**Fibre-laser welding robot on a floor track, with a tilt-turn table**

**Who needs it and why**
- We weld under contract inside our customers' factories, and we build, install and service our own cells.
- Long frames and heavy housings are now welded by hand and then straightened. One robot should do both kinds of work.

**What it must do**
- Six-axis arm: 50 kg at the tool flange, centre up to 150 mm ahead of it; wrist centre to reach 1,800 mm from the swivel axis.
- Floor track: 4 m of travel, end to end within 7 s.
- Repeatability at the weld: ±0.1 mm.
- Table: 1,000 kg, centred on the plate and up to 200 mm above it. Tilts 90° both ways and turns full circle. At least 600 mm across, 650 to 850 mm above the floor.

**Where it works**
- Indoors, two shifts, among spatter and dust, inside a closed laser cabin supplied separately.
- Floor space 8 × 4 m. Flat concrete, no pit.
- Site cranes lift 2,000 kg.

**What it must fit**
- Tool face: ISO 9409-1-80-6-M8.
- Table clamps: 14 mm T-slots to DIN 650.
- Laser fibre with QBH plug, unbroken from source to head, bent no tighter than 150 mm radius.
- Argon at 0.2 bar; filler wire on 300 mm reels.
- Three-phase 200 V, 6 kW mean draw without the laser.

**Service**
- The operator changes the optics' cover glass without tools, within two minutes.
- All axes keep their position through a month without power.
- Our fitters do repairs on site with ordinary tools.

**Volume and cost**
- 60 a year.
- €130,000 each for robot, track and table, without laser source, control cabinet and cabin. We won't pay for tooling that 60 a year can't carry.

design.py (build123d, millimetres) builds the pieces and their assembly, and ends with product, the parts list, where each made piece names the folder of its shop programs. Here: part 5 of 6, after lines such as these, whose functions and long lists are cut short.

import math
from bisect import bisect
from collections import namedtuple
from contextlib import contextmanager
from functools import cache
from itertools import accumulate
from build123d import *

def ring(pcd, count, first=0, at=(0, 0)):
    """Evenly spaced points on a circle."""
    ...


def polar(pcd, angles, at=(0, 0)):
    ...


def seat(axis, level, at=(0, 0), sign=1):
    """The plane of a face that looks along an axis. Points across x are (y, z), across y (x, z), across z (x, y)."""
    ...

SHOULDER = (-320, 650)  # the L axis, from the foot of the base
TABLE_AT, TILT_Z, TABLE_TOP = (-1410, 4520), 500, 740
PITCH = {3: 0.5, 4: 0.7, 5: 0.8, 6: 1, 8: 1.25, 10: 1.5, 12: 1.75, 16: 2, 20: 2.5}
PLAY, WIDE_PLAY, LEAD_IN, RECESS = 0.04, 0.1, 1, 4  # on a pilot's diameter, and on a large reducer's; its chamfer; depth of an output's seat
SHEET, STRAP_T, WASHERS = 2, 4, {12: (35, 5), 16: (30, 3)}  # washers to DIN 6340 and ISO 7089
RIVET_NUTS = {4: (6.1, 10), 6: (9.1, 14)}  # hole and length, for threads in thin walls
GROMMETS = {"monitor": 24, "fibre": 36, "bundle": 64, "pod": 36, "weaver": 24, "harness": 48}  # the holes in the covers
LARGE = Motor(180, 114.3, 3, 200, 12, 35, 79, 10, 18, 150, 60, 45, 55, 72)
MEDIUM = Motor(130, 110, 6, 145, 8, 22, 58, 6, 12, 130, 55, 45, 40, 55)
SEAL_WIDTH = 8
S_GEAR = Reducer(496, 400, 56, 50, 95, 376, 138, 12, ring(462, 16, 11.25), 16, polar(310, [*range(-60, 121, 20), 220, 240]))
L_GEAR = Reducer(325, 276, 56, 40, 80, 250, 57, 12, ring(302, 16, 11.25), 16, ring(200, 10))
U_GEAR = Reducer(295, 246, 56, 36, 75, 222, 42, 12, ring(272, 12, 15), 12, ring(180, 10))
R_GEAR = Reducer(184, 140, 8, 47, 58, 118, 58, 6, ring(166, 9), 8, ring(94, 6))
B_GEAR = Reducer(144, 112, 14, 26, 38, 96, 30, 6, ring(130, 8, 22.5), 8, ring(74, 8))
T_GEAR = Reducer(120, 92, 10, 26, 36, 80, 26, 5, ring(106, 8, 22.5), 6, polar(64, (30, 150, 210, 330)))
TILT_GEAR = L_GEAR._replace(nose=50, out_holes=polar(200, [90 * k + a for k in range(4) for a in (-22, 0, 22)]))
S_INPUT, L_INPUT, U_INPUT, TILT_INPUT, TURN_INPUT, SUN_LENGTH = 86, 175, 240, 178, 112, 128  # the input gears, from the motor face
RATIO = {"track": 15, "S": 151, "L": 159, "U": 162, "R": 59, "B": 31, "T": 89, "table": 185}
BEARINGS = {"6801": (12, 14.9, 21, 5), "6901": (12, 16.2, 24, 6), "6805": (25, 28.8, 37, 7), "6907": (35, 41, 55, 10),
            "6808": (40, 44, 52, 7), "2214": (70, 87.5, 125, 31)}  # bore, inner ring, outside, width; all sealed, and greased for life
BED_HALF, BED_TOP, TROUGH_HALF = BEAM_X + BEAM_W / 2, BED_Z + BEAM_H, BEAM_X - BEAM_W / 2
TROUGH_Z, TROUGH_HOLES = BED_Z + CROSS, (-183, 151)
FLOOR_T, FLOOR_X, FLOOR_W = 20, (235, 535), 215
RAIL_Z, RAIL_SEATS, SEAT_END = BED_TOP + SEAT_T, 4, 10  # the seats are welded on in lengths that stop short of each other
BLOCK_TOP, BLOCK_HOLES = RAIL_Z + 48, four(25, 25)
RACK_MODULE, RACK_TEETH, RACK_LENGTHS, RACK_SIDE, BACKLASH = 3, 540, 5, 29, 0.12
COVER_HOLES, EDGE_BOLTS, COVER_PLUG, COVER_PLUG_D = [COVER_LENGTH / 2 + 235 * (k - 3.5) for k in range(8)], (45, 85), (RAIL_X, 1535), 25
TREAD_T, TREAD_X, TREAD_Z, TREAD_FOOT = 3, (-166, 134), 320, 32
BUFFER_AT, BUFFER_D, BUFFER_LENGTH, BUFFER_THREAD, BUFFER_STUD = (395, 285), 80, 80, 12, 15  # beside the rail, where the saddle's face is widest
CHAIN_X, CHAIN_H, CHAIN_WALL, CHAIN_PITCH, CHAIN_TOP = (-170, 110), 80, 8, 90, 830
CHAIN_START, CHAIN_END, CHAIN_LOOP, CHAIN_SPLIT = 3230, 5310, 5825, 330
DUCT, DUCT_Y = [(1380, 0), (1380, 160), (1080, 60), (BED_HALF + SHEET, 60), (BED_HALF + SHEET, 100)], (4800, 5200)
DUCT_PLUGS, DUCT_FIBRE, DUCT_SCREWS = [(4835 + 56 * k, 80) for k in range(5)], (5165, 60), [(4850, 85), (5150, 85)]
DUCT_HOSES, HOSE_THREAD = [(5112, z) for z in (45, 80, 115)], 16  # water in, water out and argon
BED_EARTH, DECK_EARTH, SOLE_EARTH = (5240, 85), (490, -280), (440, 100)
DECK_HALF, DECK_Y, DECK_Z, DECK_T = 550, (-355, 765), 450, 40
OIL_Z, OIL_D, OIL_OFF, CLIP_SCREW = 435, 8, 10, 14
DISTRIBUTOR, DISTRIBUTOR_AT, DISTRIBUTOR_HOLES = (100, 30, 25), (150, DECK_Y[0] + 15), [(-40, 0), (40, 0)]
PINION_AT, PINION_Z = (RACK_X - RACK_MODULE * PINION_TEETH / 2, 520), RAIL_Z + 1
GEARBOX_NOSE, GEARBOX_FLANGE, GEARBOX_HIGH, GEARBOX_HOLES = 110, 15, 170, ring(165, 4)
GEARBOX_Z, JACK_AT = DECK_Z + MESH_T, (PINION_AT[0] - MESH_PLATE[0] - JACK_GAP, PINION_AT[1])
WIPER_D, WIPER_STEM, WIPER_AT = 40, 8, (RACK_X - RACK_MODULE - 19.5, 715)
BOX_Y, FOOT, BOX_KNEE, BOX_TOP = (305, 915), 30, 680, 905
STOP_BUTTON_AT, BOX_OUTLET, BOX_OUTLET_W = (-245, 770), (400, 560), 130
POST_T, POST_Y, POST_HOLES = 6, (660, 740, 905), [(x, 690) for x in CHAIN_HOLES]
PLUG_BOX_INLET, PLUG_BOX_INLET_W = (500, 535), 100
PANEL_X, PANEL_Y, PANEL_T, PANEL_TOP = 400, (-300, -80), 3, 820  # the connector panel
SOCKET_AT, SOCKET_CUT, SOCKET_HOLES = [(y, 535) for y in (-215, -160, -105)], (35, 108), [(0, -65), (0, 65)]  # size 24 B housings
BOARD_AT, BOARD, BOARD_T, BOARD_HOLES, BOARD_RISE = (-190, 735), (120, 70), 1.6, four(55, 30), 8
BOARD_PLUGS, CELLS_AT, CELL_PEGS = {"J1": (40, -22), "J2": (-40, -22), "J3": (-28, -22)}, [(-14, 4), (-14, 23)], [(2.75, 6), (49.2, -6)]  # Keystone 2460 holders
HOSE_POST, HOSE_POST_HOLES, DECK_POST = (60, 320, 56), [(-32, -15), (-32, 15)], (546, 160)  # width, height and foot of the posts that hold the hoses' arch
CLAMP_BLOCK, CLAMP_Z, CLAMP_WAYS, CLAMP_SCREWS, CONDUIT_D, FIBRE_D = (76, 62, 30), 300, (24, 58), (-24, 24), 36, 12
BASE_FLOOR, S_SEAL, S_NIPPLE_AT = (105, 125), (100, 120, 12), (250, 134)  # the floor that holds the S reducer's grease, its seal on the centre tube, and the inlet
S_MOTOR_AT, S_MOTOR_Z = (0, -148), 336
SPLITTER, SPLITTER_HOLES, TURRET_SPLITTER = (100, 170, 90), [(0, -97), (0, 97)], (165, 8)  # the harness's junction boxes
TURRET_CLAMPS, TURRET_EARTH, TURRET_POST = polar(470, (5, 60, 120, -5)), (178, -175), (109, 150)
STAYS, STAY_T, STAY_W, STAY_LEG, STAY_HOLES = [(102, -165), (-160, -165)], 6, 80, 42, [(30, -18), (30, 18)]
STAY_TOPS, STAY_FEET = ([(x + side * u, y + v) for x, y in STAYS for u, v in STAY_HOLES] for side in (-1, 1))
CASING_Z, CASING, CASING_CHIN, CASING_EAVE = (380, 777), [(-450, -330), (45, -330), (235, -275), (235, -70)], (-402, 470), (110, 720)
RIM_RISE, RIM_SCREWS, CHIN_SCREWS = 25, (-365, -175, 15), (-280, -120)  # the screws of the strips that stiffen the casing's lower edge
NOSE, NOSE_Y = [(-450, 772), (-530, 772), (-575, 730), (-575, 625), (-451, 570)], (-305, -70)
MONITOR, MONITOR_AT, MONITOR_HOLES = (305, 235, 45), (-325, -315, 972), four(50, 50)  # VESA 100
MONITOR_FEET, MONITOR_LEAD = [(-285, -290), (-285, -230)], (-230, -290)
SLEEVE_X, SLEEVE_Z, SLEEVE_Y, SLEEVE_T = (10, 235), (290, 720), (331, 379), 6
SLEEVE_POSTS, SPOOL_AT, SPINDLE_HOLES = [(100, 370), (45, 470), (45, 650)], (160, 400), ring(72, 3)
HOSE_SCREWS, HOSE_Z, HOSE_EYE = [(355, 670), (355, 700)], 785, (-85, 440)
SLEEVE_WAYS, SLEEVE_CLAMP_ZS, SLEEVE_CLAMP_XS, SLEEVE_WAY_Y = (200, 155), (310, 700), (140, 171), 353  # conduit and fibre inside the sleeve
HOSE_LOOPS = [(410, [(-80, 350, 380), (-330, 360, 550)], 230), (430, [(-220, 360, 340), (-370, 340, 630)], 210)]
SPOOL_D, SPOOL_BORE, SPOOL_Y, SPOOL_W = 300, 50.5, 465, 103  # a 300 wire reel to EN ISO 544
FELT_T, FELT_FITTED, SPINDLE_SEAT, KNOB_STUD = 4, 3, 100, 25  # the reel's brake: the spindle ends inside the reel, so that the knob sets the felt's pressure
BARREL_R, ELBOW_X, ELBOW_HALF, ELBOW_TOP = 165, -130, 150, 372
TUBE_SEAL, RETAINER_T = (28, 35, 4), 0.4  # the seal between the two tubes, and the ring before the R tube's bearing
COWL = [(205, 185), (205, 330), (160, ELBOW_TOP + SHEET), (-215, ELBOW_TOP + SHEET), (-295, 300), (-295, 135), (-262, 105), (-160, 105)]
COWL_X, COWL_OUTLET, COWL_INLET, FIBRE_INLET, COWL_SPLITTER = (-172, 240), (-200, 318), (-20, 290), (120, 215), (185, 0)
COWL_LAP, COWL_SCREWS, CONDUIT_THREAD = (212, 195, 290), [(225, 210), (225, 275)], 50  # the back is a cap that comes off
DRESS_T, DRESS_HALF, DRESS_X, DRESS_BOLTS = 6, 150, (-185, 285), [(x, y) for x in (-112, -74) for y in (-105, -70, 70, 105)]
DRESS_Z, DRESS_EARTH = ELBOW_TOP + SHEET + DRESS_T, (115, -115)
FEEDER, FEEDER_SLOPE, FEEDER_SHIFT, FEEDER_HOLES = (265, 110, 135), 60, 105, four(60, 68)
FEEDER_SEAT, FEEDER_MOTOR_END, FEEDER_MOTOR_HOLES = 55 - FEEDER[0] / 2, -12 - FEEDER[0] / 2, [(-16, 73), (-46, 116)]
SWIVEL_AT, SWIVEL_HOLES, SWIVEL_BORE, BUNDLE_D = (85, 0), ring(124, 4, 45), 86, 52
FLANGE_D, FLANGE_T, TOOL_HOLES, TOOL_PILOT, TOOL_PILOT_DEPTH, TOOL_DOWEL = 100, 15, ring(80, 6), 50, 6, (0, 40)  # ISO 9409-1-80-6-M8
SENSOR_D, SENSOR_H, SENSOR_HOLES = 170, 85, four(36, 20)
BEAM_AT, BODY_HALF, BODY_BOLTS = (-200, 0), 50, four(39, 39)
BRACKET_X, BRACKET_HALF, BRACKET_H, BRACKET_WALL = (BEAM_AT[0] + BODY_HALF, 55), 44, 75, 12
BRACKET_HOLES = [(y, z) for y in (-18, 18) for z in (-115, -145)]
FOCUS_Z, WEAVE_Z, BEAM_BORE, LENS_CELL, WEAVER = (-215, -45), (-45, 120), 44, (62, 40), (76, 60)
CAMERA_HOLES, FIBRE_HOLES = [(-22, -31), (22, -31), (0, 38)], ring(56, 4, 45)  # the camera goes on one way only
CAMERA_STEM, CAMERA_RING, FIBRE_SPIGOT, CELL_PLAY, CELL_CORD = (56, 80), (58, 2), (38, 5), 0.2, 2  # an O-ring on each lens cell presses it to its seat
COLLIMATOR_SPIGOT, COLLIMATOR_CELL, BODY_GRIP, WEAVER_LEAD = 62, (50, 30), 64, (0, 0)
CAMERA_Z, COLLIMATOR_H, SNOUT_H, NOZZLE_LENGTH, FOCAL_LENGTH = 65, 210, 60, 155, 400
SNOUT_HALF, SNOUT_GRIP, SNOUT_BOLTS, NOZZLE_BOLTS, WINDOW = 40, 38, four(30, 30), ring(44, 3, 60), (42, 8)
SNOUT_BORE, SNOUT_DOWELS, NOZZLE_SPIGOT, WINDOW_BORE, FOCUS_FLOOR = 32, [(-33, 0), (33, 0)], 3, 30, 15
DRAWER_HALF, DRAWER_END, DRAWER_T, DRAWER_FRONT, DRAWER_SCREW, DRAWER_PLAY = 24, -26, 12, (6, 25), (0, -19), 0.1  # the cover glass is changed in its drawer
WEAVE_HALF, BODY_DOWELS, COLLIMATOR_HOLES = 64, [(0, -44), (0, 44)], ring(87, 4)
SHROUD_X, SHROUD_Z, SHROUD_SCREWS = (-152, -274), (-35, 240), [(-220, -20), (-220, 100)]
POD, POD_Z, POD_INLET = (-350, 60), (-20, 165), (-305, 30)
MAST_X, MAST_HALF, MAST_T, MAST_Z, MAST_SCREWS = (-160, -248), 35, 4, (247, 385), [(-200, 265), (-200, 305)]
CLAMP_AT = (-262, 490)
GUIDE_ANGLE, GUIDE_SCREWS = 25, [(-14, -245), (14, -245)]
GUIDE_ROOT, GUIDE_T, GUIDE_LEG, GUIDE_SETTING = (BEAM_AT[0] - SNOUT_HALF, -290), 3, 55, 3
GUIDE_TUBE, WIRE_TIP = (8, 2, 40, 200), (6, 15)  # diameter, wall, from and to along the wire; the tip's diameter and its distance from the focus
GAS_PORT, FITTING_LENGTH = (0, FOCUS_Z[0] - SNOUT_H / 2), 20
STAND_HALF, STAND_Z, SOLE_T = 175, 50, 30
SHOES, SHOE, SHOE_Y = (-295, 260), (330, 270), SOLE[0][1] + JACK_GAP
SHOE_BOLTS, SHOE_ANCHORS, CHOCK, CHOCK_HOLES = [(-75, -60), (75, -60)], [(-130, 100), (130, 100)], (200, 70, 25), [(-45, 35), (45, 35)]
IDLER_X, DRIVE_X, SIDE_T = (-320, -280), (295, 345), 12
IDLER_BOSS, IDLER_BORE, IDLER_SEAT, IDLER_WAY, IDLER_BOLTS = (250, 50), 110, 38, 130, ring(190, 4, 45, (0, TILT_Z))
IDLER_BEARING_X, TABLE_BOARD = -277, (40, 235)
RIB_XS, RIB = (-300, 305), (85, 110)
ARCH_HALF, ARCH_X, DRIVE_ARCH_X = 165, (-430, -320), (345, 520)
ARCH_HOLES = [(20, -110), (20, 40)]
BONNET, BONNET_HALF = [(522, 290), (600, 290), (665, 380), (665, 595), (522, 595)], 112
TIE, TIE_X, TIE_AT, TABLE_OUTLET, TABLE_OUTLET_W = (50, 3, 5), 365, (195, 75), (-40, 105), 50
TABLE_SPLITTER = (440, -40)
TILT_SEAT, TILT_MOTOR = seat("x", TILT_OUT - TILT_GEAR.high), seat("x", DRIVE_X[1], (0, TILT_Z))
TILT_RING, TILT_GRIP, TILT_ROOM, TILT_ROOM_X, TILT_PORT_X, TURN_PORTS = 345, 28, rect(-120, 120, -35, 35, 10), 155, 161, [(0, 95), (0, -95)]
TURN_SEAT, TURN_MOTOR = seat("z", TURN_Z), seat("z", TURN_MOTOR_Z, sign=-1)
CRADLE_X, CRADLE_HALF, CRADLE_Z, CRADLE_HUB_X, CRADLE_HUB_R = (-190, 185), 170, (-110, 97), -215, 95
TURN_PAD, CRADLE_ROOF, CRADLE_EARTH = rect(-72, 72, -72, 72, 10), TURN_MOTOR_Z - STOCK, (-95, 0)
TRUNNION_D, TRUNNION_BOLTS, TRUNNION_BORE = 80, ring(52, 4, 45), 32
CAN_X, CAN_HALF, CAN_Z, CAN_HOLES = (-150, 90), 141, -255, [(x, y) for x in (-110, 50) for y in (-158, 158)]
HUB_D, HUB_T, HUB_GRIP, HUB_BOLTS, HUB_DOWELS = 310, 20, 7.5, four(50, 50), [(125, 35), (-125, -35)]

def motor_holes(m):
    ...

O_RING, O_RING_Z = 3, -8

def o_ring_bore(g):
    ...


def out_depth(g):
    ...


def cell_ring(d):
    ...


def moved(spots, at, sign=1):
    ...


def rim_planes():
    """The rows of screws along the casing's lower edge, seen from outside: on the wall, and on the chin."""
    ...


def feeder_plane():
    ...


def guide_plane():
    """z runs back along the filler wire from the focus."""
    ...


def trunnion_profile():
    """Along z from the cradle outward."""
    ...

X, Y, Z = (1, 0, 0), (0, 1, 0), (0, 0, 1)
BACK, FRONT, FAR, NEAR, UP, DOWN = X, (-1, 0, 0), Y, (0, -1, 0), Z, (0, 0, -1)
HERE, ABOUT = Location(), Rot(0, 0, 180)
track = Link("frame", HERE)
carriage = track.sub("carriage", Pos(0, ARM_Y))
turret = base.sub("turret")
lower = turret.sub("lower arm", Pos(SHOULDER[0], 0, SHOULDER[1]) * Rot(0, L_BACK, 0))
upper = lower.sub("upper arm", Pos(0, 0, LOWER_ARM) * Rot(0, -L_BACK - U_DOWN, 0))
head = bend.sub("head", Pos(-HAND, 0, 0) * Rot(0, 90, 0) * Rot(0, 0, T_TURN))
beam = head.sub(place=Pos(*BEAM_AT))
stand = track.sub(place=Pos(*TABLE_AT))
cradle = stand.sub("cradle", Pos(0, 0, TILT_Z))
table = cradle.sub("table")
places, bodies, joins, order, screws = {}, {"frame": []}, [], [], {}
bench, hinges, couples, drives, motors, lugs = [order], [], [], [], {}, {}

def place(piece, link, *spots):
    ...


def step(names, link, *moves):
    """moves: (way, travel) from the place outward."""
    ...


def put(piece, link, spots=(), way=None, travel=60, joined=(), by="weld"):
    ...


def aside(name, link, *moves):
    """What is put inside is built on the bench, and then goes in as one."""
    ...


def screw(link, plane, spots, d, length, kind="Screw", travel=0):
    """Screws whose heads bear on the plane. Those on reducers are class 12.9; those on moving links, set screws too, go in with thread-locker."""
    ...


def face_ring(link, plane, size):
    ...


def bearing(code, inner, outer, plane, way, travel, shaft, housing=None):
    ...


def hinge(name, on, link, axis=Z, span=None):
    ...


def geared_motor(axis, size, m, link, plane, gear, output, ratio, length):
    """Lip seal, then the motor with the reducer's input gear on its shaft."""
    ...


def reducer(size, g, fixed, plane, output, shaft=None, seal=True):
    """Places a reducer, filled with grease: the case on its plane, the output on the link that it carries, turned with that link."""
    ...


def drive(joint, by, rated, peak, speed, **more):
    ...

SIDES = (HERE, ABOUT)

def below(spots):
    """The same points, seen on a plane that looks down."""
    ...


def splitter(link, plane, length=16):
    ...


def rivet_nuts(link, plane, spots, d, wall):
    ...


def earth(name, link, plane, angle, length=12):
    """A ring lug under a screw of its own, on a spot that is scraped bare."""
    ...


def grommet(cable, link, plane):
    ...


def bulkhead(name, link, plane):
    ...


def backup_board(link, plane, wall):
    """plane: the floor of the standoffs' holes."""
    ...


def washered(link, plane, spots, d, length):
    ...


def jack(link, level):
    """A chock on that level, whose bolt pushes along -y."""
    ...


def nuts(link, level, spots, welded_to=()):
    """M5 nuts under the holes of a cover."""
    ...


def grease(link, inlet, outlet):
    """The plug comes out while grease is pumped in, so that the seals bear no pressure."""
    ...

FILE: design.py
def build_head():
    put("Dowel 8x18", head, [Pos(*TOOL_DOWEL, -9)], DOWN, 20, ["Tool flange-1"], "press")
    put("Collision sensor", head, (), DOWN, 25)
    screw(head, seat("z", -19, sign=-1), TOOL_HOLES, 8, 30)
    put("Head bracket", head, (), DOWN, 20)
    screw(head, seat("z", -SENSOR_H - BRACKET_WALL, sign=-1), SENSOR_HOLES, 8, 25)
    with aside("optics", head, (FRONT, 60)):
        put("Focus body", beam)
        put("Focus lens", beam, [Pos(0, 0, FOCUS_Z[1] - LENS_CELL[1] - CELL_PLAY)], UP, 50)
        face_ring(beam, seat("z", FOCUS_Z[1]), cell_ring(LENS_CELL[0]))
        put("Dowel 5x20", beam, [Pos(*p, FOCUS_Z[1] - 10) for p in BODY_DOWELS], UP, 20, ["Focus body-1"], "press")
        with aside("weaver", beam, (UP, 20)):
            put("Weaver", beam, [Pos(0, 0, WEAVE_Z[0])], DOWN, 70, put("Weave body", beam), "press")
        screw(beam, seat("z", WEAVE_Z[0] + BODY_GRIP), BODY_BOLTS, 8, 80, travel=190)
        camera = beam.sub(place=seat("x", -BODY_HALF, (0, CAMERA_Z), -1))
        with aside("camera", camera, (UP, 90)):
            step(place("Camera", camera) + place("Camera mirror", camera), camera)
            face_ring(camera, seat("z", 0, sign=-1), CAMERA_RING)
        screw(camera, Plane.XY.offset(4), CAMERA_HOLES, 4, 14)
        put("Collimator lens", beam, [Pos(0, 0, WEAVE_Z[1] - RECESS)], UP, 20)
        face_ring(beam, seat("z", WEAVE_Z[1] - RECESS + COLLIMATOR_CELL[1] + CELL_PLAY), cell_ring(COLLIMATOR_CELL[0]))
        put("Collimator tube", beam, [Pos(0, 0, WEAVE_Z[1])], UP, 40)
        screw(beam, seat("z", WEAVE_Z[1] + 8), COLLIMATOR_HOLES, 5, 20)
        put("Fibre socket", beam, [Pos(0, 0, WEAVE_Z[1] + COLLIMATOR_H)], UP, 20)
        screw(beam, seat("z", WEAVE_Z[1] + COLLIMATOR_H + 6), FIBRE_HOLES, 4, 14)
        put("Dowel 5x20", beam, [Pos(*p, FOCUS_Z[0] - 10) for p in SNOUT_DOWELS], DOWN, 20, ["Focus body-1"], "press")
        put("Snout", beam, [Pos(0, 0, FOCUS_Z[0])], DOWN, 20)
        screw(beam, seat("z", FOCUS_Z[0] - SNOUT_GRIP, sign=-1), SNOUT_BOLTS, 5, 50, travel=80)
        with aside("drawer", beam, (FAR, 80)):
            put("Glass drawer", beam, [Pos(0, 0, FOCUS_Z[0])])
            put("Cover glass", beam, [Pos(0, 0, FOCUS_Z[0] - DRAWER_PLAY - WINDOW[1])], UP, 20)
        put("Thumb screw", beam, [seat("y", SNOUT_HALF + DRAWER_FRONT[0], (DRAWER_SCREW[0], FOCUS_Z[0] + DRAWER_SCREW[1]))], FAR, 20)
        put("Gas fitting", beam, [seat("x", SNOUT_HALF, GAS_PORT)], BACK, 15)
        put("Nozzle", beam, [Pos(0, 0, FOCUS_Z[0] - SNOUT_H)], DOWN, 20)
        screw(beam, seat("z", FOCUS_Z[0] - SNOUT_H - 6, sign=-1), NOZZLE_BOLTS, 4, 14)
        with aside("wire guide", head, (FRONT, 40)):
            put("Wire guide", head.sub(place=guide_plane()), (), UP, 160, put("Guide bracket", head), "solder")  # silver-brazed with a torch
            put("Wire tip", head.sub(place=guide_plane()), (), DOWN, 12)
        screw(head, seat("x", GUIDE_ROOT[0] - GUIDE_T, sign=-1), below(GUIDE_SCREWS), 4, 10)
        with aside("shroud", head, (FRONT, 180)):
            shroud = put("Shroud", head)
            put("Shroud lid", head, [Pos(0, 0, SHROUD_Z[1])], UP, 20, shroud)
            put("Pod", head, (), FRONT, 20, shroud)
            grommet("pod", head, seat("z", POD_Z[1], POD_INLET))
            grommet("weaver", head, seat("x", SHROUD_X[1] + SHEET, WEAVER_LEAD))
        put("Mast", head, [Pos(0, y) for y in (MAST_HALF, -MAST_HALF - MAST_T)], UP, 150)
        put("Bundle clamp", head, [Pos(CLAMP_AT[0], 0, CLAMP_AT[1]) * Rot(0, -25, 0)], UP, 100)
        for s in (1, -1):
            flip = lambda spots: below(spots) if s > 0 else spots
            screw(head, seat("y", s * (WEAVE_HALF + SHEET), sign=s), flip(SHROUD_SCREWS), 4, 10, "Button screw")
            screw(head, seat("y", s * (MAST_HALF + MAST_T), sign=s), flip(MAST_SCREWS), 5, 12, "Button screw")
            screw(head, seat("y", s * (MAST_HALF + MAST_T), sign=s), flip([CLAMP_AT]), 8, 12)
    screw(head, seat("x", BRACKET_X[0] + BRACKET_WALL), BRACKET_HOLES, 6, 25)

def build_covers():
    put("Casing stay", turret, [Pos(*at, S_MOTOR_Z) * ABOUT for at in STAYS], NEAR, 200)
    screw(turret, seat("z", S_MOTOR_Z + STAY_T), STAY_FEET, 6, 16)
    with aside("casing", turret, (NEAR, 280)):
        lid = put("Casing lid", turret)
        nuts(turret, CASING_Z[1] - SHEET, MONITOR_FEET, lid)
        put("Casing wall", turret, (), NEAR, 280, lid)
        put("Nose side", turret, [Pos(0, NOSE_Y[0])], NEAR, 40, put("Nose", turret, (), FRONT, 20, lid))
        for name, plane, row in zip(("Wall strip", "Chin strip"), rim_planes(), (RIM_SCREWS, CHIN_SCREWS)):
            put(name, turret.sub(place=plane), [Pos(0, 0, -SHEET)], DOWN, 20)
            screw(turret, plane, [(u, 0) for u in row], 5, 8, "Button screw")
    screw(turret, seat("z", CASING_Z[1]), STAY_TOPS, 6, 12, "Button screw")
    grommet("monitor", turret, seat("z", CASING_Z[1], MONITOR_LEAD))
    with aside("monitor", turret, (UP, 30)):
        put("Monitor stand", turret)
        step(place("Monitor", turret, Pos(*MONITOR_AT)) + place("Screen", turret, Pos(*MONITOR_AT)), turret, (FRONT, 20))
        screw(turret, seat("x", MONITOR_AT[0] + STRAP_T, MONITOR_AT[1:]), MONITOR_HOLES, 4, 10)
    screw(turret, seat("z", CASING_Z[1] + STRAP_T), MONITOR_FEET, 5, 12, "Button screw")

    with aside("sleeve", lower, (FAR, 60)):
        put("Arm sleeve", lower)
        put("Sleeve clamp", lower, [Pos(0, 0, z) for z in SLEEVE_CLAMP_ZS], NEAR, 50)
        screw(lower, seat("y", SLEEVE_Y[1]), below([(x, z) for x in SLEEVE_CLAMP_XS for z in SLEEVE_CLAMP_ZS]), 6, 16)
    screw(lower, seat("y", SLEEVE_Y[1]), below(SLEEVE_POSTS), 8, 20)
    put("Hose bracket", lower, (), FAR, 60)
    screw(lower, seat("x", SLEEVE_X[0] - STRAP_T, sign=-1), below(HOSE_SCREWS), 6, 12, "Button screw")
    grommet("harness", lower, seat("z", HOSE_Z, HOSE_EYE))
    spindle = lower.sub(place=seat("y", SLEEVE_Y[1], SPOOL_AT))
    put("Spool spindle", spindle, (), UP, 20)
    screw(spindle, Plane.XY.offset(8), SPINDLE_HOLES, 6, 14)
    reel = spindle.sub("reel", Pos(0, 0, SPOOL_Y - SLEEVE_Y[1]))
    spool, _ = step(place("Spool", reel) + place("Wire coil", reel), reel, (UP, 110))
    washer = put("Brake washer", reel.sub(lower.body), [Pos(0, 0, SPOOL_W + FELT_FITTED - FELT_T)], UP, 30)
    put("Spool knob", reel.sub(lower.body), [Pos(0, 0, SPOOL_W + FELT_FITTED)], UP, 30)
    hinge("reel", lower, reel)
    hinges[-1]["holds_by"] = [*washer, spool]

    walls = ((COWL[0][0], 1), (COWL[4][0], -1))
    with aside("cowl", upper, (BACK, 440)):
        cowl = put("Cowl", upper)
        for y, s in walls:
            rivet_nuts(upper, seat("y", y, sign=s), [(x, -s * z) for x, z in COWL_SCREWS], 6, *cowl)
        put("Cowl front", upper, [Pos(COWL_X[0], 0)], FRONT, 20, cowl)
        put("Dress plate", upper, (), UP, 200)
        splitter(upper, seat("z", ELBOW_TOP, COWL_SPLITTER, -1), 12)
        earth("elbow", upper, seat("z", ELBOW_TOP, DRESS_EARTH, -1), 0, 10)
    screw(upper, seat("z", DRESS_Z), DRESS_BOLTS, 8, 25)
    bulkhead("Conduit", upper, seat("y", COWL[0][0], COWL_INLET))
    step(place("Cowl back", upper), upper, (BACK, 32), (NEAR, 520))
    for y, s in walls:
        screw(upper, seat("y", y + s * SHEET, sign=s), [(x, -s * z) for x, z in COWL_SCREWS], 6, 12, "Button screw")
    grommet("fibre", upper, seat("y", COWL[0][0], FIBRE_INLET))
    grommet("bundle", upper, seat("x", COWL_X[0] - SHEET, COWL_OUTLET, -1))
    put("Swivel", upper, [Pos(*SWIVEL_AT, DRESS_Z)], UP, 20)
    screw(upper, seat("z", DRESS_Z + 8, SWIVEL_AT), SWIVEL_HOLES, 6, 14)
    feeder = upper.sub(place=feeder_plane())
    with aside("feeder", feeder, (UP, 20)):
        step(place("Feeder", feeder) + place("Feeder motor", feeder), feeder)
        screw(feeder, seat("x", FEEDER_MOTOR_END, sign=-1), below(FEEDER_MOTOR_HOLES), 5, 75)
    screw(feeder, Plane.XY.offset(4), FEEDER_HOLES, 6, 12)


def build_table():
    spots = [Pos(x, s * SHOE_Y) * side for x in SHOES for s, side in zip((1, -1), SIDES)]
    shoes = put("Shoe", stand, spots, UP, 30)
    anchors = put("Anchor", stand, [spot * Pos(*p, FLOOR_T) for spot in spots for p in SHOE_ANCHORS], UP, 30)
    with aside("stand", stand, (UP, 30), (FRONT, 300)):
        sole = put("Sole", stand)
        uprights = put("Idler upright", stand, (), UP, 30, sole) + put("Drive upright", stand, (), UP, 30, sole)
        for s, side in zip((1, -1), SIDES):
            put("Stand side", stand, [Pos(0, s * (STAND_HALF - SIDE_T / 2))], (0, s, 0), 30, sole + uprights)
            put("Stand rib", stand, [Pos(x, s * STAND_HALF, STAND_Z) * side for x in RIB_XS], (0, s, 0), 170, sole)
        put("Tie", stand, [Pos(0, *TIE_AT)], UP, 60, sole)
    for spot in spots:
        shoe = stand.sub(place=spot)
        washered(shoe, seat("z", STAND_Z), SHOE_BOLTS, 16, 50)
        jack(shoe, FLOOR_T)

    splitter(stand, seat("z", STAND_Z, TABLE_SPLITTER))
    put("Idler boss", stand, [seat("x", IDLER_X[1], (0, TILT_Z))], BACK, 30)
    washered(stand, seat("x", IDLER_X[0], sign=-1), below(IDLER_BOLTS), 16, 70)
    fixed = cradle.sub(stand.body, TILT_SEAT)
    with aside("cradle", stand, (FRONT, 6), (UP, 450)):
        put("Cradle", cradle)
        with aside("tilt reducer", cradle, (BACK, 70)):
            tilt, _ = reducer("Tilt", TILT_GEAR, cradle, TILT_SEAT, fixed)
        screw(cradle, TILT_SEAT.offset(TILT_GEAR.flange), TILT_GEAR.case_holes, 12, 65)
        grease(cradle, *(seat("y", s * TILT_RING / 2, (TILT_PORT_X, 0), s) for s in (1, -1)))
        grease(cradle, *(seat("z", CRADLE_ROOF, at, -1) for at in TURN_PORTS))
        with aside("turn reducer", cradle, (UP, 70)):
            _, turning = reducer("Table", U_GEAR, cradle, TURN_SEAT, table.sub(place=TURN_SEAT))
        screw(cradle, TURN_SEAT.offset(U_GEAR.flange), U_GEAR.case_holes, 12, 60)
        earth("cradle", cradle, seat("z", CRADLE_ROOF, CRADLE_EARTH, -1), 180)
        drive("turn", geared_motor("turn", "Medium", MEDIUM, cradle, TURN_MOTOR, "Turn input gear", turning, RATIO["table"], 150), 1700, 4200, 120)
        with aside("can", cradle, (DOWN, 120)):
            can = put("Motor can", cradle)
            for x, s in zip(CAN_X, (-1, 1)):
                put("Can end", cradle, [Pos(x + s * SHEET / 2, 0)], (s, 0, 0), 20, can)
        screw(cradle, seat("z", CRADLE_Z[0] - SHEET, sign=-1), CAN_HOLES, 6, 12, "Button screw")
    screw(fixed, Plane.XY.offset(TILT_GEAR.high + TILT_GRIP), TILT_GEAR.out_holes, 16, 60, travel=90)
    trunnion, length = cradle.sub(place=seat("x", CRADLE_HUB_X + 5, sign=-1)), trunnion_profile()[-1][1]
    put("Trunnion", trunnion, (), UP, 130)
    screw(trunnion, Plane.XY.offset(length), TRUNNION_BOLTS, 8, 90)
    bearing("2214", cradle, stand.body, seat("x", IDLER_BEARING_X), FRONT, 80, "Trunnion-1", "Idler boss-1")
    # The tilt drive is rated for 1000 kg whose centre lies 200 over the plate
    drive("tilt", geared_motor("tilt", "Tilt", LARGE, stand, Plane(TILT_MOTOR.origin, NEAR, BACK), "Tilt input gear", tilt, RATIO["table"], TILT_INPUT), 4700, 11500, 80)
    hinge("tilt", stand, cradle, X, [-90, 90])

    hub = table.sub(place=TURN_SEAT.offset(U_GEAR.high))
    put("Table hub", hub, (), UP, 20)
    screw(hub, Plane.XY.offset(HUB_GRIP), U_GEAR.out_holes, 12, 30)
    put("Dowel 16x32", hub, [Pos(*at, 3) for at in HUB_DOWELS], UP, 30, ["Table hub-1"], "press")
    put("Table plate", table, [Pos(0, 0, TABLE_TOP - TILT_Z)], UP, 40)
    screw(table, seat("z", TABLE_TOP - TILT_Z - 17), HUB_BOLTS, 16, 40)
    hinge("turn", cradle, table, Z, [-720, 720])

    backup_board(stand, seat("x", DRIVE_X[1] - PANEL_T, TABLE_BOARD), uprights[1:])
    earth("table", stand, seat("z", STAND_Z, SOLE_EARTH), 0)
    with aside("idler cover", stand, (UP, 2), (FRONT, 60)):
        put("Idler end", stand, [Pos(ARCH_X[0], 0) * ABOUT], FRONT, 20, put("Idler arch", stand))
    with aside("drive cover", stand, (BACK, 135), (UP, 640)):
        end = put("Drive end", stand, [Pos(DRIVE_ARCH_X[1], 0)])
        put("Drive arch", stand, (), FRONT, 20, end)
        bonnet = put("Bonnet", stand, (), BACK, 20, end)
        for s in (1, -1):
            put("Bonnet side", stand, [Pos(0, s * (BONNET_HALF + SHEET / 2))], (0, s, 0), 70, bonnet)
    screw(stand, seat("z", STAND_Z + SHEET), [(ARCH_X[0] - SHEET - u, y) for u, y in ARCH_HOLES] + [(DRIVE_ARCH_X[1] + SHEET + u, y) for u, y in ARCH_HOLES], 6, 12, "Button screw")
    return shoes + anchors


def copies(piece, part):
    return [spot * part for spot in places[piece]]


# ---- The list of pieces
STEEL, DC01, C45, INOX = "mild steel S235", "steel DC01", "steel C45", "stainless steel 304"
GEAR_STEEL, SHAFT_STEEL, IRON, DUCTILE = "case-hardening steel 16MnCr5", "alloy steel 42CrMo4", "cast iron", "ductile iron"
ALLOY, SHEET_ALLOY, CAST_ALLOY = "aluminium 6061-T6", "aluminium 5052-H32", "aluminium A356"
RED, BLACK, CHARCOAL, GREY, PALE = "#c9291f paint", "#252628 paint", "#353639 paint", "#4d4f52 paint", "#d2d3cd paint"
BLUED, ZINC, SATIN = "blackened steel", "zinc steel", "aluminium"
MADE = {
    (STEEL, BLACK): ["Floor plate", "Beam", "Cross member", "End plate", "Foot", "Foot gusset", "Cover bearer", "Bearer cap", "Rail seat", "Rack seat", "Stop block",
        "Hood stay", "Chain tray", "Rear tray", "Saddle", "Mesh plate", "Hose post", "Monitor stand", "Hose bracket", "Shoe", "Chock", "Sole",
        "Idler upright", "Drive upright", "Idler boss", "Stand side", "Stand rib", "Tie"],
    (STEEL, GREY): ["Front tread", "Rear tread", "Landing"],
    (STEEL, CHARCOAL): ["End cover", "Rail cover", "Edge bar"],
    (INOX, INOX): ["Kick plate", "Mast", "Bearing retainer"],
    (DC01, CHARCOAL): ["Hood", "Hood side"],
    (DC01, BLACK): ["Floor duct", "Duct side", "Pinion guard", "Idler arch", "Idler end", "Drive arch", "Drive end", "Bonnet", "Bonnet side"],
    (STEEL, RED): ["Deck", "Skirt", "Cross wall", "Window wall", "Pedestal wall", "Pedestal gusset", "Pedestal top", "Chain post", "Casing stay", "Arm sleeve",
        "Dress plate", "Cover tab", "Wall strip", "Chin strip"],
    (GEAR_STEEL, BLUED): ["Track pinion", "R pinion", "B pinion", "R wheel", "B wheel", "Idler gear"],
    (DC01, RED): ["Drive box", "Box front", "Box back", "Plug box", "Plug box back", "Plug box end", "Casing lid", "Casing wall", "Nose", "Nose side", "Cowl",
        "Cowl back", "Cowl front", "Motor can", "Can end", "Plug box lid"],
    (DC01, ZINC): ["Plug panel"],
    ("FR4", "green plastic"): ["Backup board"],
    (IRON, RED): ["Base", "Cradle"],
    (DUCTILE, RED): ["Elbow", "Turret", "Lower arm"],
    (ALLOY, RED): ["Motor plate", "Gear case", "Yoke", "Gear cheek", "Cheek lid", "Spool spindle"],
    (ALLOY, SATIN): ["Motor spacer", "Head bracket", "Focus body", "Weave body", "Collimator tube", "Snout", "Glass drawer", "Bearing sleeve"],
    (CAST_ALLOY, RED): ["Forearm", "Wrist body", "Round cheek"],
    (SHAFT_STEEL, BLUED): ["R tube", "B tube", "T shaft", "Cross shaft"],
    (C45, "#b39a3c zinc steel"): ["Tool flange"],
    ("brass C360", "brass"): ["Nozzle"],
    ("brass C260", "brass"): ["Guide bracket"],
    ("copper", "copper"): ["Wire guide"],
    (SHEET_ALLOY, PALE): ["Shroud", "Shroud lid", "Pod"],
    (C45, BLUED): ["Trunnion", "Centre tube"],
    (C45, RED): ["Table hub"],
    (STEEL, "#77756c steel"): ["Table plate"],
}


def tapped(d, spots, start, end):
    return [{"male": False, "d": d, "pitch": PITCH[d], "from": [*p, start], "to": [*p, end]} for p in spots]


def thread(d, start, end, male=False, pitch=None):
    return [{"male": male, "d": d, "pitch": pitch or PITCH[d], "from": list(start), "to": list(end)}]


def bought(name, finish, grams=None, threads=None, material="steel"):
    return {"bought": name, "finish": finish, "material": material, **({"grams": grams} if grams else {}), **({"threads": threads} if threads else {})}


def servo(size, name, grams):
    shares = {"stator": 0.58, "rotor": 0.22, "brake": 0.17, "encoder": 0.03}
    return {f"{size} {part}": bought(name, "steel" if part == "rotor" else "black paint", round(grams * share)) for part, share in shares.items()}


def cycloidal(size, g, name, grams, finish, **inputs):
    case = tapped(g.case_bolt, g.case_holes, 0, 16) if g is R_GEAR else None
    output = None if g is R_GEAR else tapped(g.out_bolt, g.out_holes, g.high, g.high - out_depth(g))
    return {f"{size} reducer case": bought(name, finish, round(0.42 * grams), case), f"{size} reducer output": bought(name, BLUED, round(0.55 * grams), output),
            **{piece.replace("_", " "): bought(name, "steel", threads=threads) for piece, threads in inputs.items()}}


def hub_thread(m):
    return thread(6, (0, m.hub / 2, 14 - m.reach), (0, m.shaft / 2, 14 - m.reach))


def bulkhead_pieces(piece, name, d, finish, material):
    return {f"{piece} fitting": bought(name, finish, None, thread(d, (0, 0, 0), (0, 0, -14), True, 1.5), material),
            f"{piece} nut": bought(f"lock nut M{d}x1.5", finish, None, thread(d, (0, 0, 0), (0, 0, -6), False, 1.5), material)}


def bought_pieces():
    gearbox, guide = f"planetary gearbox, size 115, {RATIO['track']}:1, low backlash", "profile rail guide, size 35, with four sealed blocks"
    bevels, stop = "matched spiral bevel pair for the wrist gearbox, module 1.5, 2:1", "emergency stop button, 22 mm, two break contacts, 24 V"
    camera = "camera on its holder with a 45 degree dichroic mirror, 24 V 3 W"
    monitor, reel, feeder = "12 inch monitor, 24 V 15 W, VESA 100", "reel of 1.0 filler wire, 300 mm", "filler wire feeder with its motor, 24 V 60 W"
    return {
        **servo("S", "AC servo motor 200 V 3.7 kW, 23.5 N m, 4500 rpm top speed, with 24 V brake and absolute encoder", 22000),
        **servo("L", "AC servo motor 200 V 5 kW, 32 N m, 4500 rpm top speed, with 24 V brake and absolute encoder", 27000),
        **servo("Tilt", "AC servo motor 200 V 5 kW, 32 N m, 4500 rpm top speed, with 24 V brake and absolute encoder", 27000),
        **servo("Medium", "AC servo motor 200 V 1.8 kW, 11.5 N m, 4500 rpm top speed, with 24 V brake and absolute encoder", 11000),
        **servo("Small", "AC servo motor 200 V 750 W, 2.4 N m, 6000 rpm top speed, with shaft seal, 24 V brake and absolute encoder", 3200),
        **cycloidal("S", S_GEAR, f"hollow cycloidal reducer, 4900 N m, {RATIO['S']}:1", 115000, RED, S_input_gear=hub_thread(LARGE)),
        **cycloidal("L", L_GEAR, f"cycloidal reducer, 4900 N m, {RATIO['L']}:1", 57000, RED, L_input_gear=hub_thread(LARGE)),
        **cycloidal("U", U_GEAR, f"cycloidal reducer, 3700 N m, {RATIO['U']}:1", 44000, RED, U_input_gear=hub_thread(MEDIUM)),
        **cycloidal("Table", U_GEAR, f"cycloidal reducer, 3700 N m, {RATIO['table']}:1", 44000, BLACK, Turn_input_gear=hub_thread(MEDIUM)),
        **cycloidal("Tilt", TILT_GEAR, f"cycloidal reducer, 4900 N m, {RATIO['table']}:1", 57000, BLACK, Tilt_input_gear=hub_thread(LARGE)),
        **cycloidal("R", R_GEAR, f"sealed hollow-shaft cycloidal reducer, 340 N m, {RATIO['R']}:1", 8500, RED, R_reducer_input=None),
        **cycloidal("B", B_GEAR, f"sealed cycloidal reducer, 260 N m, {RATIO['B']}:1", 4600, RED, B_reducer_input=None),
        **cycloidal("T", T_GEAR, f"sealed cycloidal reducer, 120 N m, {RATIO['T']}:1", 3000, RED, T_reducer_input=None),
        "Gearbox case": bought(gearbox, BLACK, 9500, tapped(MEDIUM.bolt, motor_holes(MEDIUM), GEARBOX_HIGH, GEARBOX_HIGH - 18)),
        "Gearbox output": bought(gearbox, "steel", 4500),
        "Gearbox sun": bought(gearbox, "steel", None, hub_thread(MEDIUM)),
        "Mitre gear": bought("matched spiral bevel pair for the wrist gearbox, module 1.5, 1:1", "steel", threads=thread(4, (12, 0, 22), (6, 0, 22))),
        "Bevel pinion": bought(bevels, "steel"),
        "Circlip": bought("circlip DIN 471 35x1.5", BLUED, material="spring steel"),
        "Bevel wheel": bought(bevels, "steel", threads=thread(4, (15, 0, 29), (7, 0, 29))),
        "Coupling": bought("slit clamp coupling 19 to 12", BLUED),
        "Key": bought("parallel key DIN 6885-3 6x4x18", "steel"),
        **{f"Bearing {code} {part}": bought("self-aligning " * (code == "2214") + f"ball bearing {code}-2RS", "steel") for code in BEARINGS for part in ("inner", "outer")},
        **{f"Lip seal {size[0]}": bought("radial shaft seal {}x{}x{}".format(*size), "black rubber", material="rubber NBR" if size is S_SEAL else "rubber FKM")
           for size in (S_SEAL, TUBE_SEAL, *((m.hub, m.seal, SEAL_WIDTH) for m in (LARGE, MEDIUM)))},
        **{name: {"bought": "ORING " + name.split()[1], "material": "rubber NBR"} for name in places if name.startswith("O-ring") and "x" in name},
        **{f"O-ring {g.pilot}": {"bought": f"ORING {o_ring_bore(g):g}x{O_RING}", "material": "rubber NBR"} for g in (S_GEAR, L_GEAR, U_GEAR)},
        **{name: {"bought": "ISO2338 " + name.split()[1]} for name in places if name.startswith("Dowel")},
        "Grease nipple": bought("grease nipple DIN 71412 M8", ZINC, threads=thread(8, (0, 0, 0), (0, 0, -6), True)),
        "Grease plug": bought("hexagon socket pipe plug M8", ZINC, threads=thread(8, (0, 0, 0), (0, 0, -8), True)),
        "Core plug": bought("blanking plug 70", "black rubber", material="rubber NBR"),
        **{f"Grommet {d}": bought(f"open grommet for a {d} hole", "black rubber", material="rubber CR") for d in GROMMETS.values()},
        "Nut M5": {"bought": "ISO4032 M5", "finish": "steel"},
        "Washer M12": bought("hardened heavy washer DIN 6340 M12", BLUED),
        "Washer M16": {"bought": "ISO7089 M16", "finish": BLUED},
        **{f"Rivet nut M{d}": bought(f"knurled steel rivet nut M{d}, small head", ZINC, threads=thread(d, (0, 0, 0), (0, 0, -length))) for d, (_, length) in RIVET_NUTS.items()},
        "Earth lug": bought("earth ring lug M6 for 6 mm2", ZINC, material="copper"),
        "Anchor": bought("wedge anchor M16 with nut and washer", ZINC),
        "Foot stud": {"bought": "ROD M20x85", "finish": BLUED},
        "Foot nut": {"bought": "ISO4032 M20", "finish": BLUED},
        "Rack": bought(f"hardened and ground rack, module {RACK_MODULE}, quality 6, {RACK_LENGTHS} lengths", "steel"),
        "Lubricator": bought("automatic oiler with two outlets, 24 V", "grey plastic", 400, thread(16, (0, 0, 0), (0, 0, -20), True), "aluminium"),
        "Felt wiper": bought(f"felt ring {WIPER_STEM}x{WIPER_D}", "grey plastic", material="felt"),
        "Distributor": bought("oil distributor with eight metered outlets", SATIN, material="aluminium"),
        "Pipe clip": bought(f"pipe clip {OIL_D}", "black plastic", material="PA6"),
        "Cover plug": bought(f"plated snap-in blanking plug {COVER_PLUG_D}", "chrome", material="PA6"),
        "Hose clamp": bought(f"lined twin pipe clamp {CONDUIT_D} and {FIBRE_D}", "black plastic", material="PP"),
        **bulkhead_pieces("Hose", "self-sealing bulkhead coupling for 8 hose", HOSE_THREAD, "chrome", "brass"),
        "Rail": bought(guide, "steel", 32000),
        "Guide block": bought(guide, "steel", 1500, tapped(8, BLOCK_HOLES, BLOCK_TOP - RAIL_Z, BLOCK_TOP - RAIL_Z - 13)),
        "Buffer": bought(f"urethane buffer {BUFFER_D}x{BUFFER_LENGTH}, 90 Shore A, with M{BUFFER_THREAD} stud", "black rubber", 550, thread(BUFFER_THREAD, (0, 0, 0), (0, 0, -BUFFER_STUD), True), "TPU"),
        **{f"Chain {run} run": bought("cable chain 80 x 280, 90 pitch, with strain relief in its end brackets", "black plastic", material="PA6-GF30") for run in ("lower", "upper")},
        "Splitter": bought("harness junction box with glands, IP65", "grey paint", 1100, material="aluminium"),
        "Socket": bought("modular heavy-duty connector, size 24 B, keyed and latched, 400 V, power contacts 100 A", "grey paint", 600, material="aluminium"),
        "Stop switch": bought(stop, "yellow plastic", 60, thread(22, (0, 0, 0), (0, 0, -12), True, 1), "PA6"),
        "Stop nut": bought("panel nut M22x1", "black plastic", None, thread(22, (0, 0, 0), (0, 0, -5), False, 1), "PA6"),
        "Stop knob": bought(stop, "red plastic", 15, material="PA6"),
        "Standoff": {"bought": f"STANDOFF M3x{BOARD_RISE + PANEL_T}"},
        "Collision sensor": bought("collision sensor for ISO 9409-1-80, 24 V", SATIN, 3200, tapped(8, SENSOR_HOLES, -SENSOR_H, 18 - SENSOR_H), "aluminium"),
        "Focus lens": bought(f"fused silica focus lens, f {FOCAL_LENGTH}, in its cell", "clear", 150, material="glass"),
        "Collimator lens": bought("fused silica collimator lens, f 200, in its cell", "clear", 90, material="glass"),
        "Cover glass": bought("fused silica cover glass in its sealing ring", "clear", 25, material="glass"),
        "Weaver": bought("hollow-shaft motor with wedge lens, 24 V 30 W", BLUED, 700),
        "Camera": bought(camera, "black plastic", 450, material="aluminium"),
        "Camera mirror": bought(camera, "clear", material="glass"),
        "Thumb screw": bought("knurled thumb screw DIN 464 M5x16", "stainless steel", threads=thread(5, (0, 0, 0), (0, 0, -16), True)),
        "Sleeve clamp": bought(f"lined twin pipe clamp {CONDUIT_D} and {FIBRE_D} with M6 inserts", "black plastic", None,
                               [t for x in SLEEVE_CLAMP_XS for t in thread(6, (x, SLEEVE_Y[1] - SLEEVE_T, 0), (x, SLEEVE_Y[1] - SLEEVE_T - 14, 0))], "PP"),
        **bulkhead_pieces("Conduit", f"conduit fitting M{CONDUIT_THREAD} for {CONDUIT_D} conduit", CONDUIT_THREAD, "black plastic", "PA6"),
        "Fibre socket": bought("QBH fibre socket, water-cooled, with interlock contact", "stainless steel", 400),
        "Gas fitting": bought("push-in fitting M10 for 8 hose", "chrome", threads=thread(10, (0, 0, 0), (0, 0, -10), True), material="brass"),
        "Wire tip": bought("wire tip M5 for 1.0 wire", "copper", threads=thread(5, (0, 0, GUIDE_TUBE[2]), (0, 0, GUIDE_TUBE[2] + 7), True), material="copper"),
        "Bundle clamp": bought("hose bundle clamp 52", SATIN, 350, [t for s in (1, -1) for t in thread(8, (0, s * MAST_HALF, 0), (0, s * 26.5, 0))], "aluminium"),
        "Swivel": bought("swivelling hose bundle holder 58, spring-centred", SATIN, 1300, material="aluminium"),
        "Monitor": bought(monitor, "#d8d5c4 plastic", 2400, [t for p in MONITOR_HOLES for t in thread(4, (0, *p), (-10, *p))], "ABS"),
        "Screen": bought(monitor, "#4c5468 plastic", 400, material="glass"),
        "Spool": bought(reel, "black plastic", 700, material="PS"),
        "Wire coil": bought(reel, "stainless steel", 12500),
        "Brake washer": bought(f"felt washer 12.5x76x{FELT_T}", "grey plastic", material="felt"),
        "Spool knob": bought("star knob M12 with flange and a nylon locking patch", "black plastic", 120, thread(12, (0, 0, 0), (0, 0, -KNOB_STUD), True), "PA6"),
        "Feeder": bought(feeder, RED, 3500, [t for p in FEEDER_MOTOR_HOLES for t in thread(5, (FEEDER_SEAT, *p), (FEEDER_SEAT + 12, *p))]),
        "Feeder motor": bought(feeder, "black paint", 1200),
        **screws,
    }


# ---- Cables. The cabinet and the laser source stand outside; their leads plug into the five sockets and three couplings of the floor duct.
# Rails, all from the cabinet, which holds the 50 A breaker of the three-phase 200 V supply and a fuse for each rail:
#   motor power   200 V AC from nine servo drives, behind two contactors in series      sockets 1 to 4
#   earth         a core to each motor, and a lug on each frame that carries one        sockets 1 to 4
#   brakes        24 V 8 A, one output for each motor, in the motor's power cable       sockets 1 to 4
#   encoders      5 V 2 A, serial lines to the drives; two boards back up all nine      socket 5, the table's socket 1
#   stop circuit  24 V 0.1 A, two channels to the safety board                          socket 5
#   process       24 V 6 A for feeder, weaver, camera, monitor and oiler                socket 5
#   argon, and cooling water in and out                                                 the couplings
# Motor     drive, rated / peak   cores     socket  power and brake
#   tilt    5 kW 40 / 99 A        6 mm2     1       table trunk, stand junction box
#   turn    1.8 kW 17 / 42 A      2.5 mm2   1       the same, and through the trunnion
#   track   1.8 kW 17 / 42 A      2.5 mm2   2       own cable through the chain
#   S       3.7 kW 29 / 73 A      4 mm2     3       first arm trunk, plug panel, centre tube, turret junction box
#   L       5 kW 40 / 99 A        6 mm2     3       the same
#   U       1.8 kW 17 / 42 A      2.5 mm2   4       second arm trunk, grey elbow harness, cowl junction box
#   R, B, T 750 W 5 / 16 A        1.5 mm2   4       the same
# A trunk or bundle is drawn as one cable, and the lines from the oil distributor to the eight blocks are left off
# Stop button: its two break contacts cut both contactors, the brakes' supply and the laser's enable; own lead through the chain.
# Collision sensor (a safety input), camera, weaver and feeder (24 V outputs): green trunk, grey harness, cowl junction box, silver bundles.
# Monitor: 24 V and video from the turret junction box. The yellow fibre runs unbroken from the source to the head, and so do
# the three hoses from their couplings, in the black conduit and then in the head's bundle.
RUBBER, ORANGE, GREEN, YELLOW, FOIL = "black rubber", "#d9731f plastic", "#2f7a45 plastic", "#e3d21f plastic", "#dcdcd6 plastic"
EARTH, WATER, GAS = "#8fb52a plastic", "#2f9a9a plastic", "#cfd3d6 plastic"
FREE = 2000  # a span that hangs in the air bends as widely as it can


def cable(d, finish, *legs, bend=0):
    """Each leg is a link and corners in its frame. The cable bends at three diameters or more, or at a corner's fourth number."""
    corners = [(link.body, Vector(link.point(*p[:3]))) for link, *spots in legs for p in spots]
    radii = [max(bend, 3.3 * d, *p[3:]) for _, *spots in legs for p in spots]
    spans = [b - a for (_, a), (_, b) in zip(corners, corners[1:])]
    slopes = [0, *(math.tan(math.radians(a.get_angle(b)) / 2) for a, b in zip(spans, spans[1:])), 0]
    through = []
    for k, span in enumerate(spans):
        room, way = span.length / (slopes[k] + slopes[k + 1] + 1e-9), span.normalized()
        start, end = (corners[i][1] + way * sign * min(radii[i], room) * slopes[i] for i, sign in ((k, 1), (k + 1, -1)))
        for body, spot in [(corners[k][0], start), (corners[k + 1][0], end)][(end - start).length < 2:]:
            if not through or math.dist(through[-1][1], spot) > 2:
                through.append([body, [round(v, 1) for v in spot], [round(v, 4) for v in way]])
    return {"d": d, "finish": finish, "through": through}


def power(axis, *way):
    """The last leg of a motor's power cable: the corners given, in the motor's frame, then its plug."""
    case, m = motors[axis]
    return case, *way, (0, 0.7 * m.square + 46, m.stator - 0.2 * m.square), (0, 0.7 * m.square, m.stator - 0.2 * m.square)


def signal(axis, *way):
    case, m = motors[axis]
    z = m.stator + m.brake + m.encoder / 2
    return case, *way, (0, 0.54 * m.square + 30, z), (0, 0.54 * m.square, z)


def lug(name, straight=36):
    return lugs[name], (24 + straight, 0, 3.6), (24, 0, 3.6)


def along_track(d, y, z, lane, inset=22, swing=0):
    """From the duct's back wall under the beam, along the floor, and round into the chain, in which it takes the opposite lane."""
    floor, low, top = d / 2 + 1, TROUGH_Z + TREAD_T + CHAIN_H / 2, CHAIN_TOP - CHAIN_H / 2
    back, r, x = DUCT[0][0] - inset, (top - low) / 2, -30 - lane
    loop = [(x, CHAIN_LOOP + u, low + r + v) for u, v in polar(2 * r / math.cos(math.pi / 16), [-90 + 22.5 * (k + 0.5) for k in range(8)])]
    wide = [(lane, 3800, floor), (lane - swing, 3400, floor)] if swing else []
    return ((track, (back, y, z), (min(DUCT[0][0] - 92, back - 40), y, z), (1125, y, floor), (lane, y, floor), *wide, (lane - swing, 3020, floor), (x, 3020, low), *loop[:3]),
            (track.sub(carriage.body), *loop[3:]), (carriage, (x, POST_Y[0] + 60, top)))


def board_plug(name, at, floor):
    """The last leg of a lead to a backup board that faces +x."""
    face, header = floor + PANEL_T + BOARD_RISE + BOARD_T, moved([BOARD_PLUGS[name]], at)[0]
    return (face + 35, *header), (face, *header)

def track_cables():
    _, (own, z), (first, _), (second, _), (signals, _) = DUCT_PLUGS
    rear, gland, inlet_z, box = PANEL_X + 22, PANEL_X - 80, PLUG_BOX_INLET[1], S_MOTOR_Z + SPLITTER[2]
    leads = [cable(12, ORANGE, *along_track(12, own, z + 25, 120), (carriage, (-120, 690, 790)), power("track")),
             cable(7, GREEN, *along_track(7, signals - 8, z + 30, -8), (carriage, (-22, 660, 845)), signal("track")),
             cable(6, RUBBER, *along_track(6, signals + 8, z + 30, -22), (carriage, (-8, 680, 810), (STOP_BUTTON_AT[0], 680, 810), (*STOP_BUTTON_AT, 810), (*STOP_BUTTON_AT, BOX_TOP - 45))),
             cable(5, RUBBER, *along_track(5, signals + 8, z - 35, -34), (carriage, (4, 685, 825), (*WIPER_AT, 825), (*WIPER_AT, DECK_Z + 110)))]
    # Diameter, colour, socket on the duct, lane, ways out of the drive box and into the plug box, place in the centre tube, gland and loop on the turret
    trunks = ((24, ORANGE, first, 85, 430, 525, (27, 0), 70, 170), (20, ORANGE, second, 50, 400, 497, (-24, 22), 32, 140), (16, GREEN, signals, 15, 372, 475, (-33, -12), -5, 110))
    for (d, finish, y, lane, out, x, bore, entry, loop), (socket_y, socket_z) in zip(trunks, SOCKET_AT):
        leads += [cable(d, finish, *along_track(d, y, z - 5, lane), (carriage, (-30 - lane, out, inlet_z), (x, out, inlet_z), (x, socket_y, socket_z), (rear, socket_y, socket_z))),
                  cable(d, finish, (carriage, (gland, socket_y, socket_z), (200, socket_y, socket_z), (*bore, socket_z), (*bore, 800)),
                        (turret, (*bore, 330), (*bore, box + loop), (180, entry, box + loop), (180, entry, box)))]
    (socket_y, socket_z), encoder = SOCKET_AT[-1], GEARBOX_Z + GEARBOX_HIGH + MEDIUM.stator + MEDIUM.brake + MEDIUM.encoder / 2
    for k, name in enumerate(("J1", "J2")):
        plug = socket_z + 30 + 12 * k
        leads.append(cable(4, RUBBER, (carriage, (rear, socket_y, plug), (rear + 30 - 10 * k, socket_y, plug), *board_plug(name, BOARD_AT, PANEL_X))))
    leads.append(cable(4, RUBBER, (carriage, (PINION_AT[0] + 12, 575, encoder), (290, 575, encoder), (290, 350, 570), (462, 350, 570), (462, -110, 570), *board_plug("J3", BOARD_AT, PANEL_X))))

    def process(k):
        """Conduit or fibre: the arch between the clamps on deck and turret, the loop behind the shoulder, and the climb up the lower arm inside its sleeve."""
        off, (x, y), (turret_x, turret_y), grip = CLAMP_WAYS[k] - CLAMP_WAYS[0], DECK_POST, TURRET_POST, CLAMP_BLOCK[2] / 2
        x, turret_x, out = x + CLAMP_WAYS[k], turret_x - CLAMP_WAYS[k], BOX_OUTLET[0] + 10 + off
        low, loop, high = HOSE_LOOPS[k]
        return ((carriage, (45 - 25 * k, out, 640 - 85 * k), (250, out, 590 - 30 * k), (x + 30, out, 590), (x, y, 590), *((x, y, DECK_Z + CLAMP_Z + s * grip) for s in (-1, 1)), (x, y, 1230 + off / 2, FREE), (330 + off / 2, y, 1420 + off, FREE)),
                (turret, (turret_x, turret_y, 820 + off, FREE), *((turret_x, turret_y, S_MOTOR_Z + CLAMP_Z + s * grip) for s in (1, -1)), (turret_x, turret_y, low), *loop),
                (lower, *((SLEEVE_WAYS[k], SLEEVE_WAY_Y, level) for level in (high, *(at + s * grip for at in SLEEVE_CLAMP_ZS for s in (-1, 1)), 830))))

    (hoses, _), (inlet_x, inlet_z), mouth = DUCT_HOSES[0], COWL_INLET, DUCT[0][0] - 90
    conduit = cable(CONDUIT_D, RUBBER, *along_track(CONDUIT_D, hoses, z, -75, 90), *process(0),
                    (upper, (150, 420, 150), (inlet_x, 400, inlet_z), (inlet_x, COWL[0][0] + 18, inlet_z)), bend=160)
    for finish, (y, high), (u, v) in zip((WATER, WATER, GAS), DUCT_HOSES, ring(20, 3)):
        leads += [cable(8, finish, (track, (DUCT[0][0] - 14, y, high), (mouth + 62, y, high), (mouth + 18, y, z + (high - z) / 4), (mouth, y, z + (high - z) / 4))),
                  cable(8, finish, (upper, (inlet_x + u, COWL[0][0] - 14, inlet_z + v), (inlet_x + u, 130, inlet_z + v), (SWIVEL_AT[0] - 8 + u, 8 + v, 310), (SWIVEL_AT[0] - 8 + u, 8 + v, ARCH[0][2])))]
    fibre = cable(FIBRE_D, YELLOW, *along_track(FIBRE_D, *DUCT_FIBRE, -115, -60, 55), *process(1),
                  (upper, (FIBRE_INLET[0], 390, FIBRE_INLET[1]), (FIBRE_INLET[0], 0, FIBRE_INLET[1]), *ARCH),
                  (head, (-290, 30, 820, FREE), (-420, 10, 690, FREE), (-200, 0, 520, FREE), (*BEAM_AT, WEAVE_Z[1] + COLLIMATOR_H + 70)), bend=150)
    earths = [cable(5, EARTH, (track, (DUCT[0][0] - 22, own, z - 30), (1100, own + 20, 4), (300, own + 20, 4), (300, BED_EARTH[0], 4), (BED_HALF + 3.6, BED_EARTH[0], 4)), lug("bed")),
              cable(5, EARTH, (carriage, (rear, SOCKET_AT[0][0], SOCKET_AT[0][1] - 35), (DECK_EARTH[0], -185, 485)), lug("deck"))]
    (x, near), side, far, low = DISTRIBUTOR_AT, -DECK_HALF - OIL_OFF, DECK_Y[1] + OIL_OFF, DECK_Z - DECK_T - DISTRIBUTOR[2] / 2
    oil = cable(OIL_D, RUBBER, (carriage, (WIPER_AT[0], WIPER_AT[1] + 25, 510), (WIPER_AT[0], far, 510), (WIPER_AT[0], far, OIL_Z), (side, far, OIL_Z), (side, DECK_Y[0] - OIL_OFF, OIL_Z),
                                (-40, DECK_Y[0] - OIL_OFF, OIL_Z), (20, DECK_Y[0] - OIL_OFF, low), (60, near, low), (x - DISTRIBUTOR[0] / 2, near, low)))
    return [*leads, conduit, fibre, *earths, oil]


ARCH = [(85, 0, 395), (-90, 0, 640, FREE), (-400, 0, 810, FREE)]  # the head's bundle, from the swivel on the elbow


def arm_cables():
    (x, y), box = TURRET_SPLITTER, S_MOTOR_Z + SPLITTER[2]
    front, floor, feeder = COWL_SPLITTER[0] - SPLITTER[0] / 2, ELBOW_TOP - SPLITTER[2], upper.sub(place=feeder_plane())
    (w, length, _), middle = SPLITTER, COWL_SPLITTER[0]
    leads = [cable(13, ORANGE, (turret, (x - w / 2, 60, 400), (60, 60, 400)), power("S")),
             cable(7, GREEN, (turret, (x - 30, -58, box), (x - 30, -58, 540), (60, 10, 575)), signal("S")),
             cable(13, ORANGE, (turret, (x + 30, -50, box), (x + 30, -50, 680), (90, -110, 680), (-212, -110, SHOULDER[1]), (-212, -156, SHOULDER[1]))),
             cable(7, GREEN, (turret, (x, -58, box), (x, -58, 710), (60, -90, 710), (60, -297, 710)), signal("L")),
             cable(7, RUBBER, (turret, (x - 30, -28, box), (x - 30, -28, 735), (-120, -250, 735), (*MONITOR_LEAD, 735), (*MONITOR_LEAD, 870), (MONITOR_AT[0] + 50, -410, 900), (MONITOR_AT[0], -410, 900))),
             cable(5, EARTH, (turret, (x + 30, y - length / 2, S_MOTOR_Z + 60), (x + 30, -110, S_MOTOR_Z + 60)), lug("turret", 30)),
             cable(28, "#8d8f92 plastic", (turret, (x, y + length / 2, 385), (x, 260, 385), (-120, 470, 420)), (lower, (60, 412, 100), (45, 412, 560), (*HOSE_EYE, 730), (*HOSE_EYE, 885)),
                   (upper, (-290, 290, 120), (-300, 176, 260), (-130, 176, 250), (60, 176, 205), (middle, 45, 175), (middle, 45, floor)), bend=110),
             cable(12, FOIL, (upper, (middle + 15, -35, floor), (middle + 15, -35, 200), (215, -105, 70), (200, -190, -120), (60, -174, -170)), power("U"), bend=90),
             cable(12, FOIL, (upper, (middle + 25, -65, floor), (middle + 25, -65, 200), (224, -118, 70), (205, -210, -120), (70, -277, -160)), signal("U"), bend=90),
             cable(8, RUBBER, (upper, (middle + 25, 0, floor), (middle + 25, 0, 150), (440, 0, 90)), (feeder, (200, -30, 30), (FEEDER[0] / 2, -30, 30)), bend=50),
             cable(5, EARTH, (upper, (middle + 32, -length / 2, ELBOW_TOP - 18), (middle + 32, DRESS_EARTH[1], ELBOW_TOP - 18)), lug("elbow", 41))]
    for axis, y in (("R", 62), ("B", -62), ("T", -28)):
        leads += [cable(9, ORANGE, (upper, (front, y, 350), (front - 45, y, 350)), power(axis)), cable(6, GREEN, (upper, (front, y, 305), (front - 20, y, 305)), signal(axis))]
    return leads + [
        cable(BUNDLE_D, FOIL, (upper, *ARCH), (head, (-230, 30, 850), (-365, 10, 710), (CLAMP_AT[0] - 25, 0, CLAMP_AT[1] + 54), (CLAMP_AT[0] + 9, 0, CLAMP_AT[1] - 20)), bend=FREE),
        cable(12, RUBBER, (upper, (front, 25, 325), (92, 25, 325), (92, 15, ARCH[0][2]))),
        cable(40, FOIL, (upper, (middle, -length / 2, COWL_OUTLET[1]), (middle, COWL_OUTLET[0] - 15, COWL_OUTLET[1]), (-240, *COWL_OUTLET), (-500, -185, 220), (-790, -190, 140)),
              (head, (-160, -140, 290), (-205, -59, 365)), bend=140),
        cable(6, RUBBER, (head, (-258, 8, 468), (-258, 8, 425), (*POD_INLET, 360), (*POD_INLET, 130), (-300, 10, CAMERA_Z + 22))),
        cable(6, RUBBER, (head, (-262, 16, 468), (-262, 16, 430), (POD_INLET[0] - 6, 36, 360), (POD_INLET[0] - 6, 36, 60), (POD_INLET[0] - 6, *WEAVER_LEAD), (BEAM_AT[0] - WEAVER[0] / 2, *WEAVER_LEAD))),
        cable(8, GAS, (head, (-258, -8, 468), (-262, -8, 420), (-290, -85, 300), (-215, -85, -150), (-95, -60, -245), (-95, *GAS_PORT), (BEAM_AT[0] + SNOUT_HALF + FITTING_LENGTH, *GAS_PORT))),
        *(cable(6, WATER, (head, (-246, y, 474), (-246, y, 355), (BEAM_AT[0] - 19, y, 355))) for y in (-6, 6)),
        cable(5, RUBBER, (head, (-264, -16, 468), (-268, -16, 425), (-296, -95, 300), (-180, -95, -42), (-SENSOR_D / 2 * 0.8, -SENSOR_D / 2 * 0.6, -42))),
        cable(6, "#e6e4d8 plastic", (lower, (SPOOL_AT[0] + 100, SPOOL_Y + 50, SPOOL_AT[1] + 95), (450, 440, 760), (680, 260, 1000)), (feeder, (420, 25, 95), (FEEDER[0] / 2 + 14, 25, 95)), bend=FREE),
        cable(6, "#e6e4d8 plastic", (feeder, (-FEEDER[0] / 2 - 14, 25, 95), (-380, 25, 95)), (upper, (-200, 0, 860), (-720, -20, 900)), (head, (-540, 90, 560), (-420, 50, 100)),
              (head.sub(place=guide_plane()), (0, 0, GUIDE_TUBE[3] + 70), (0, 0, GUIDE_TUBE[3])), bend=FREE)]
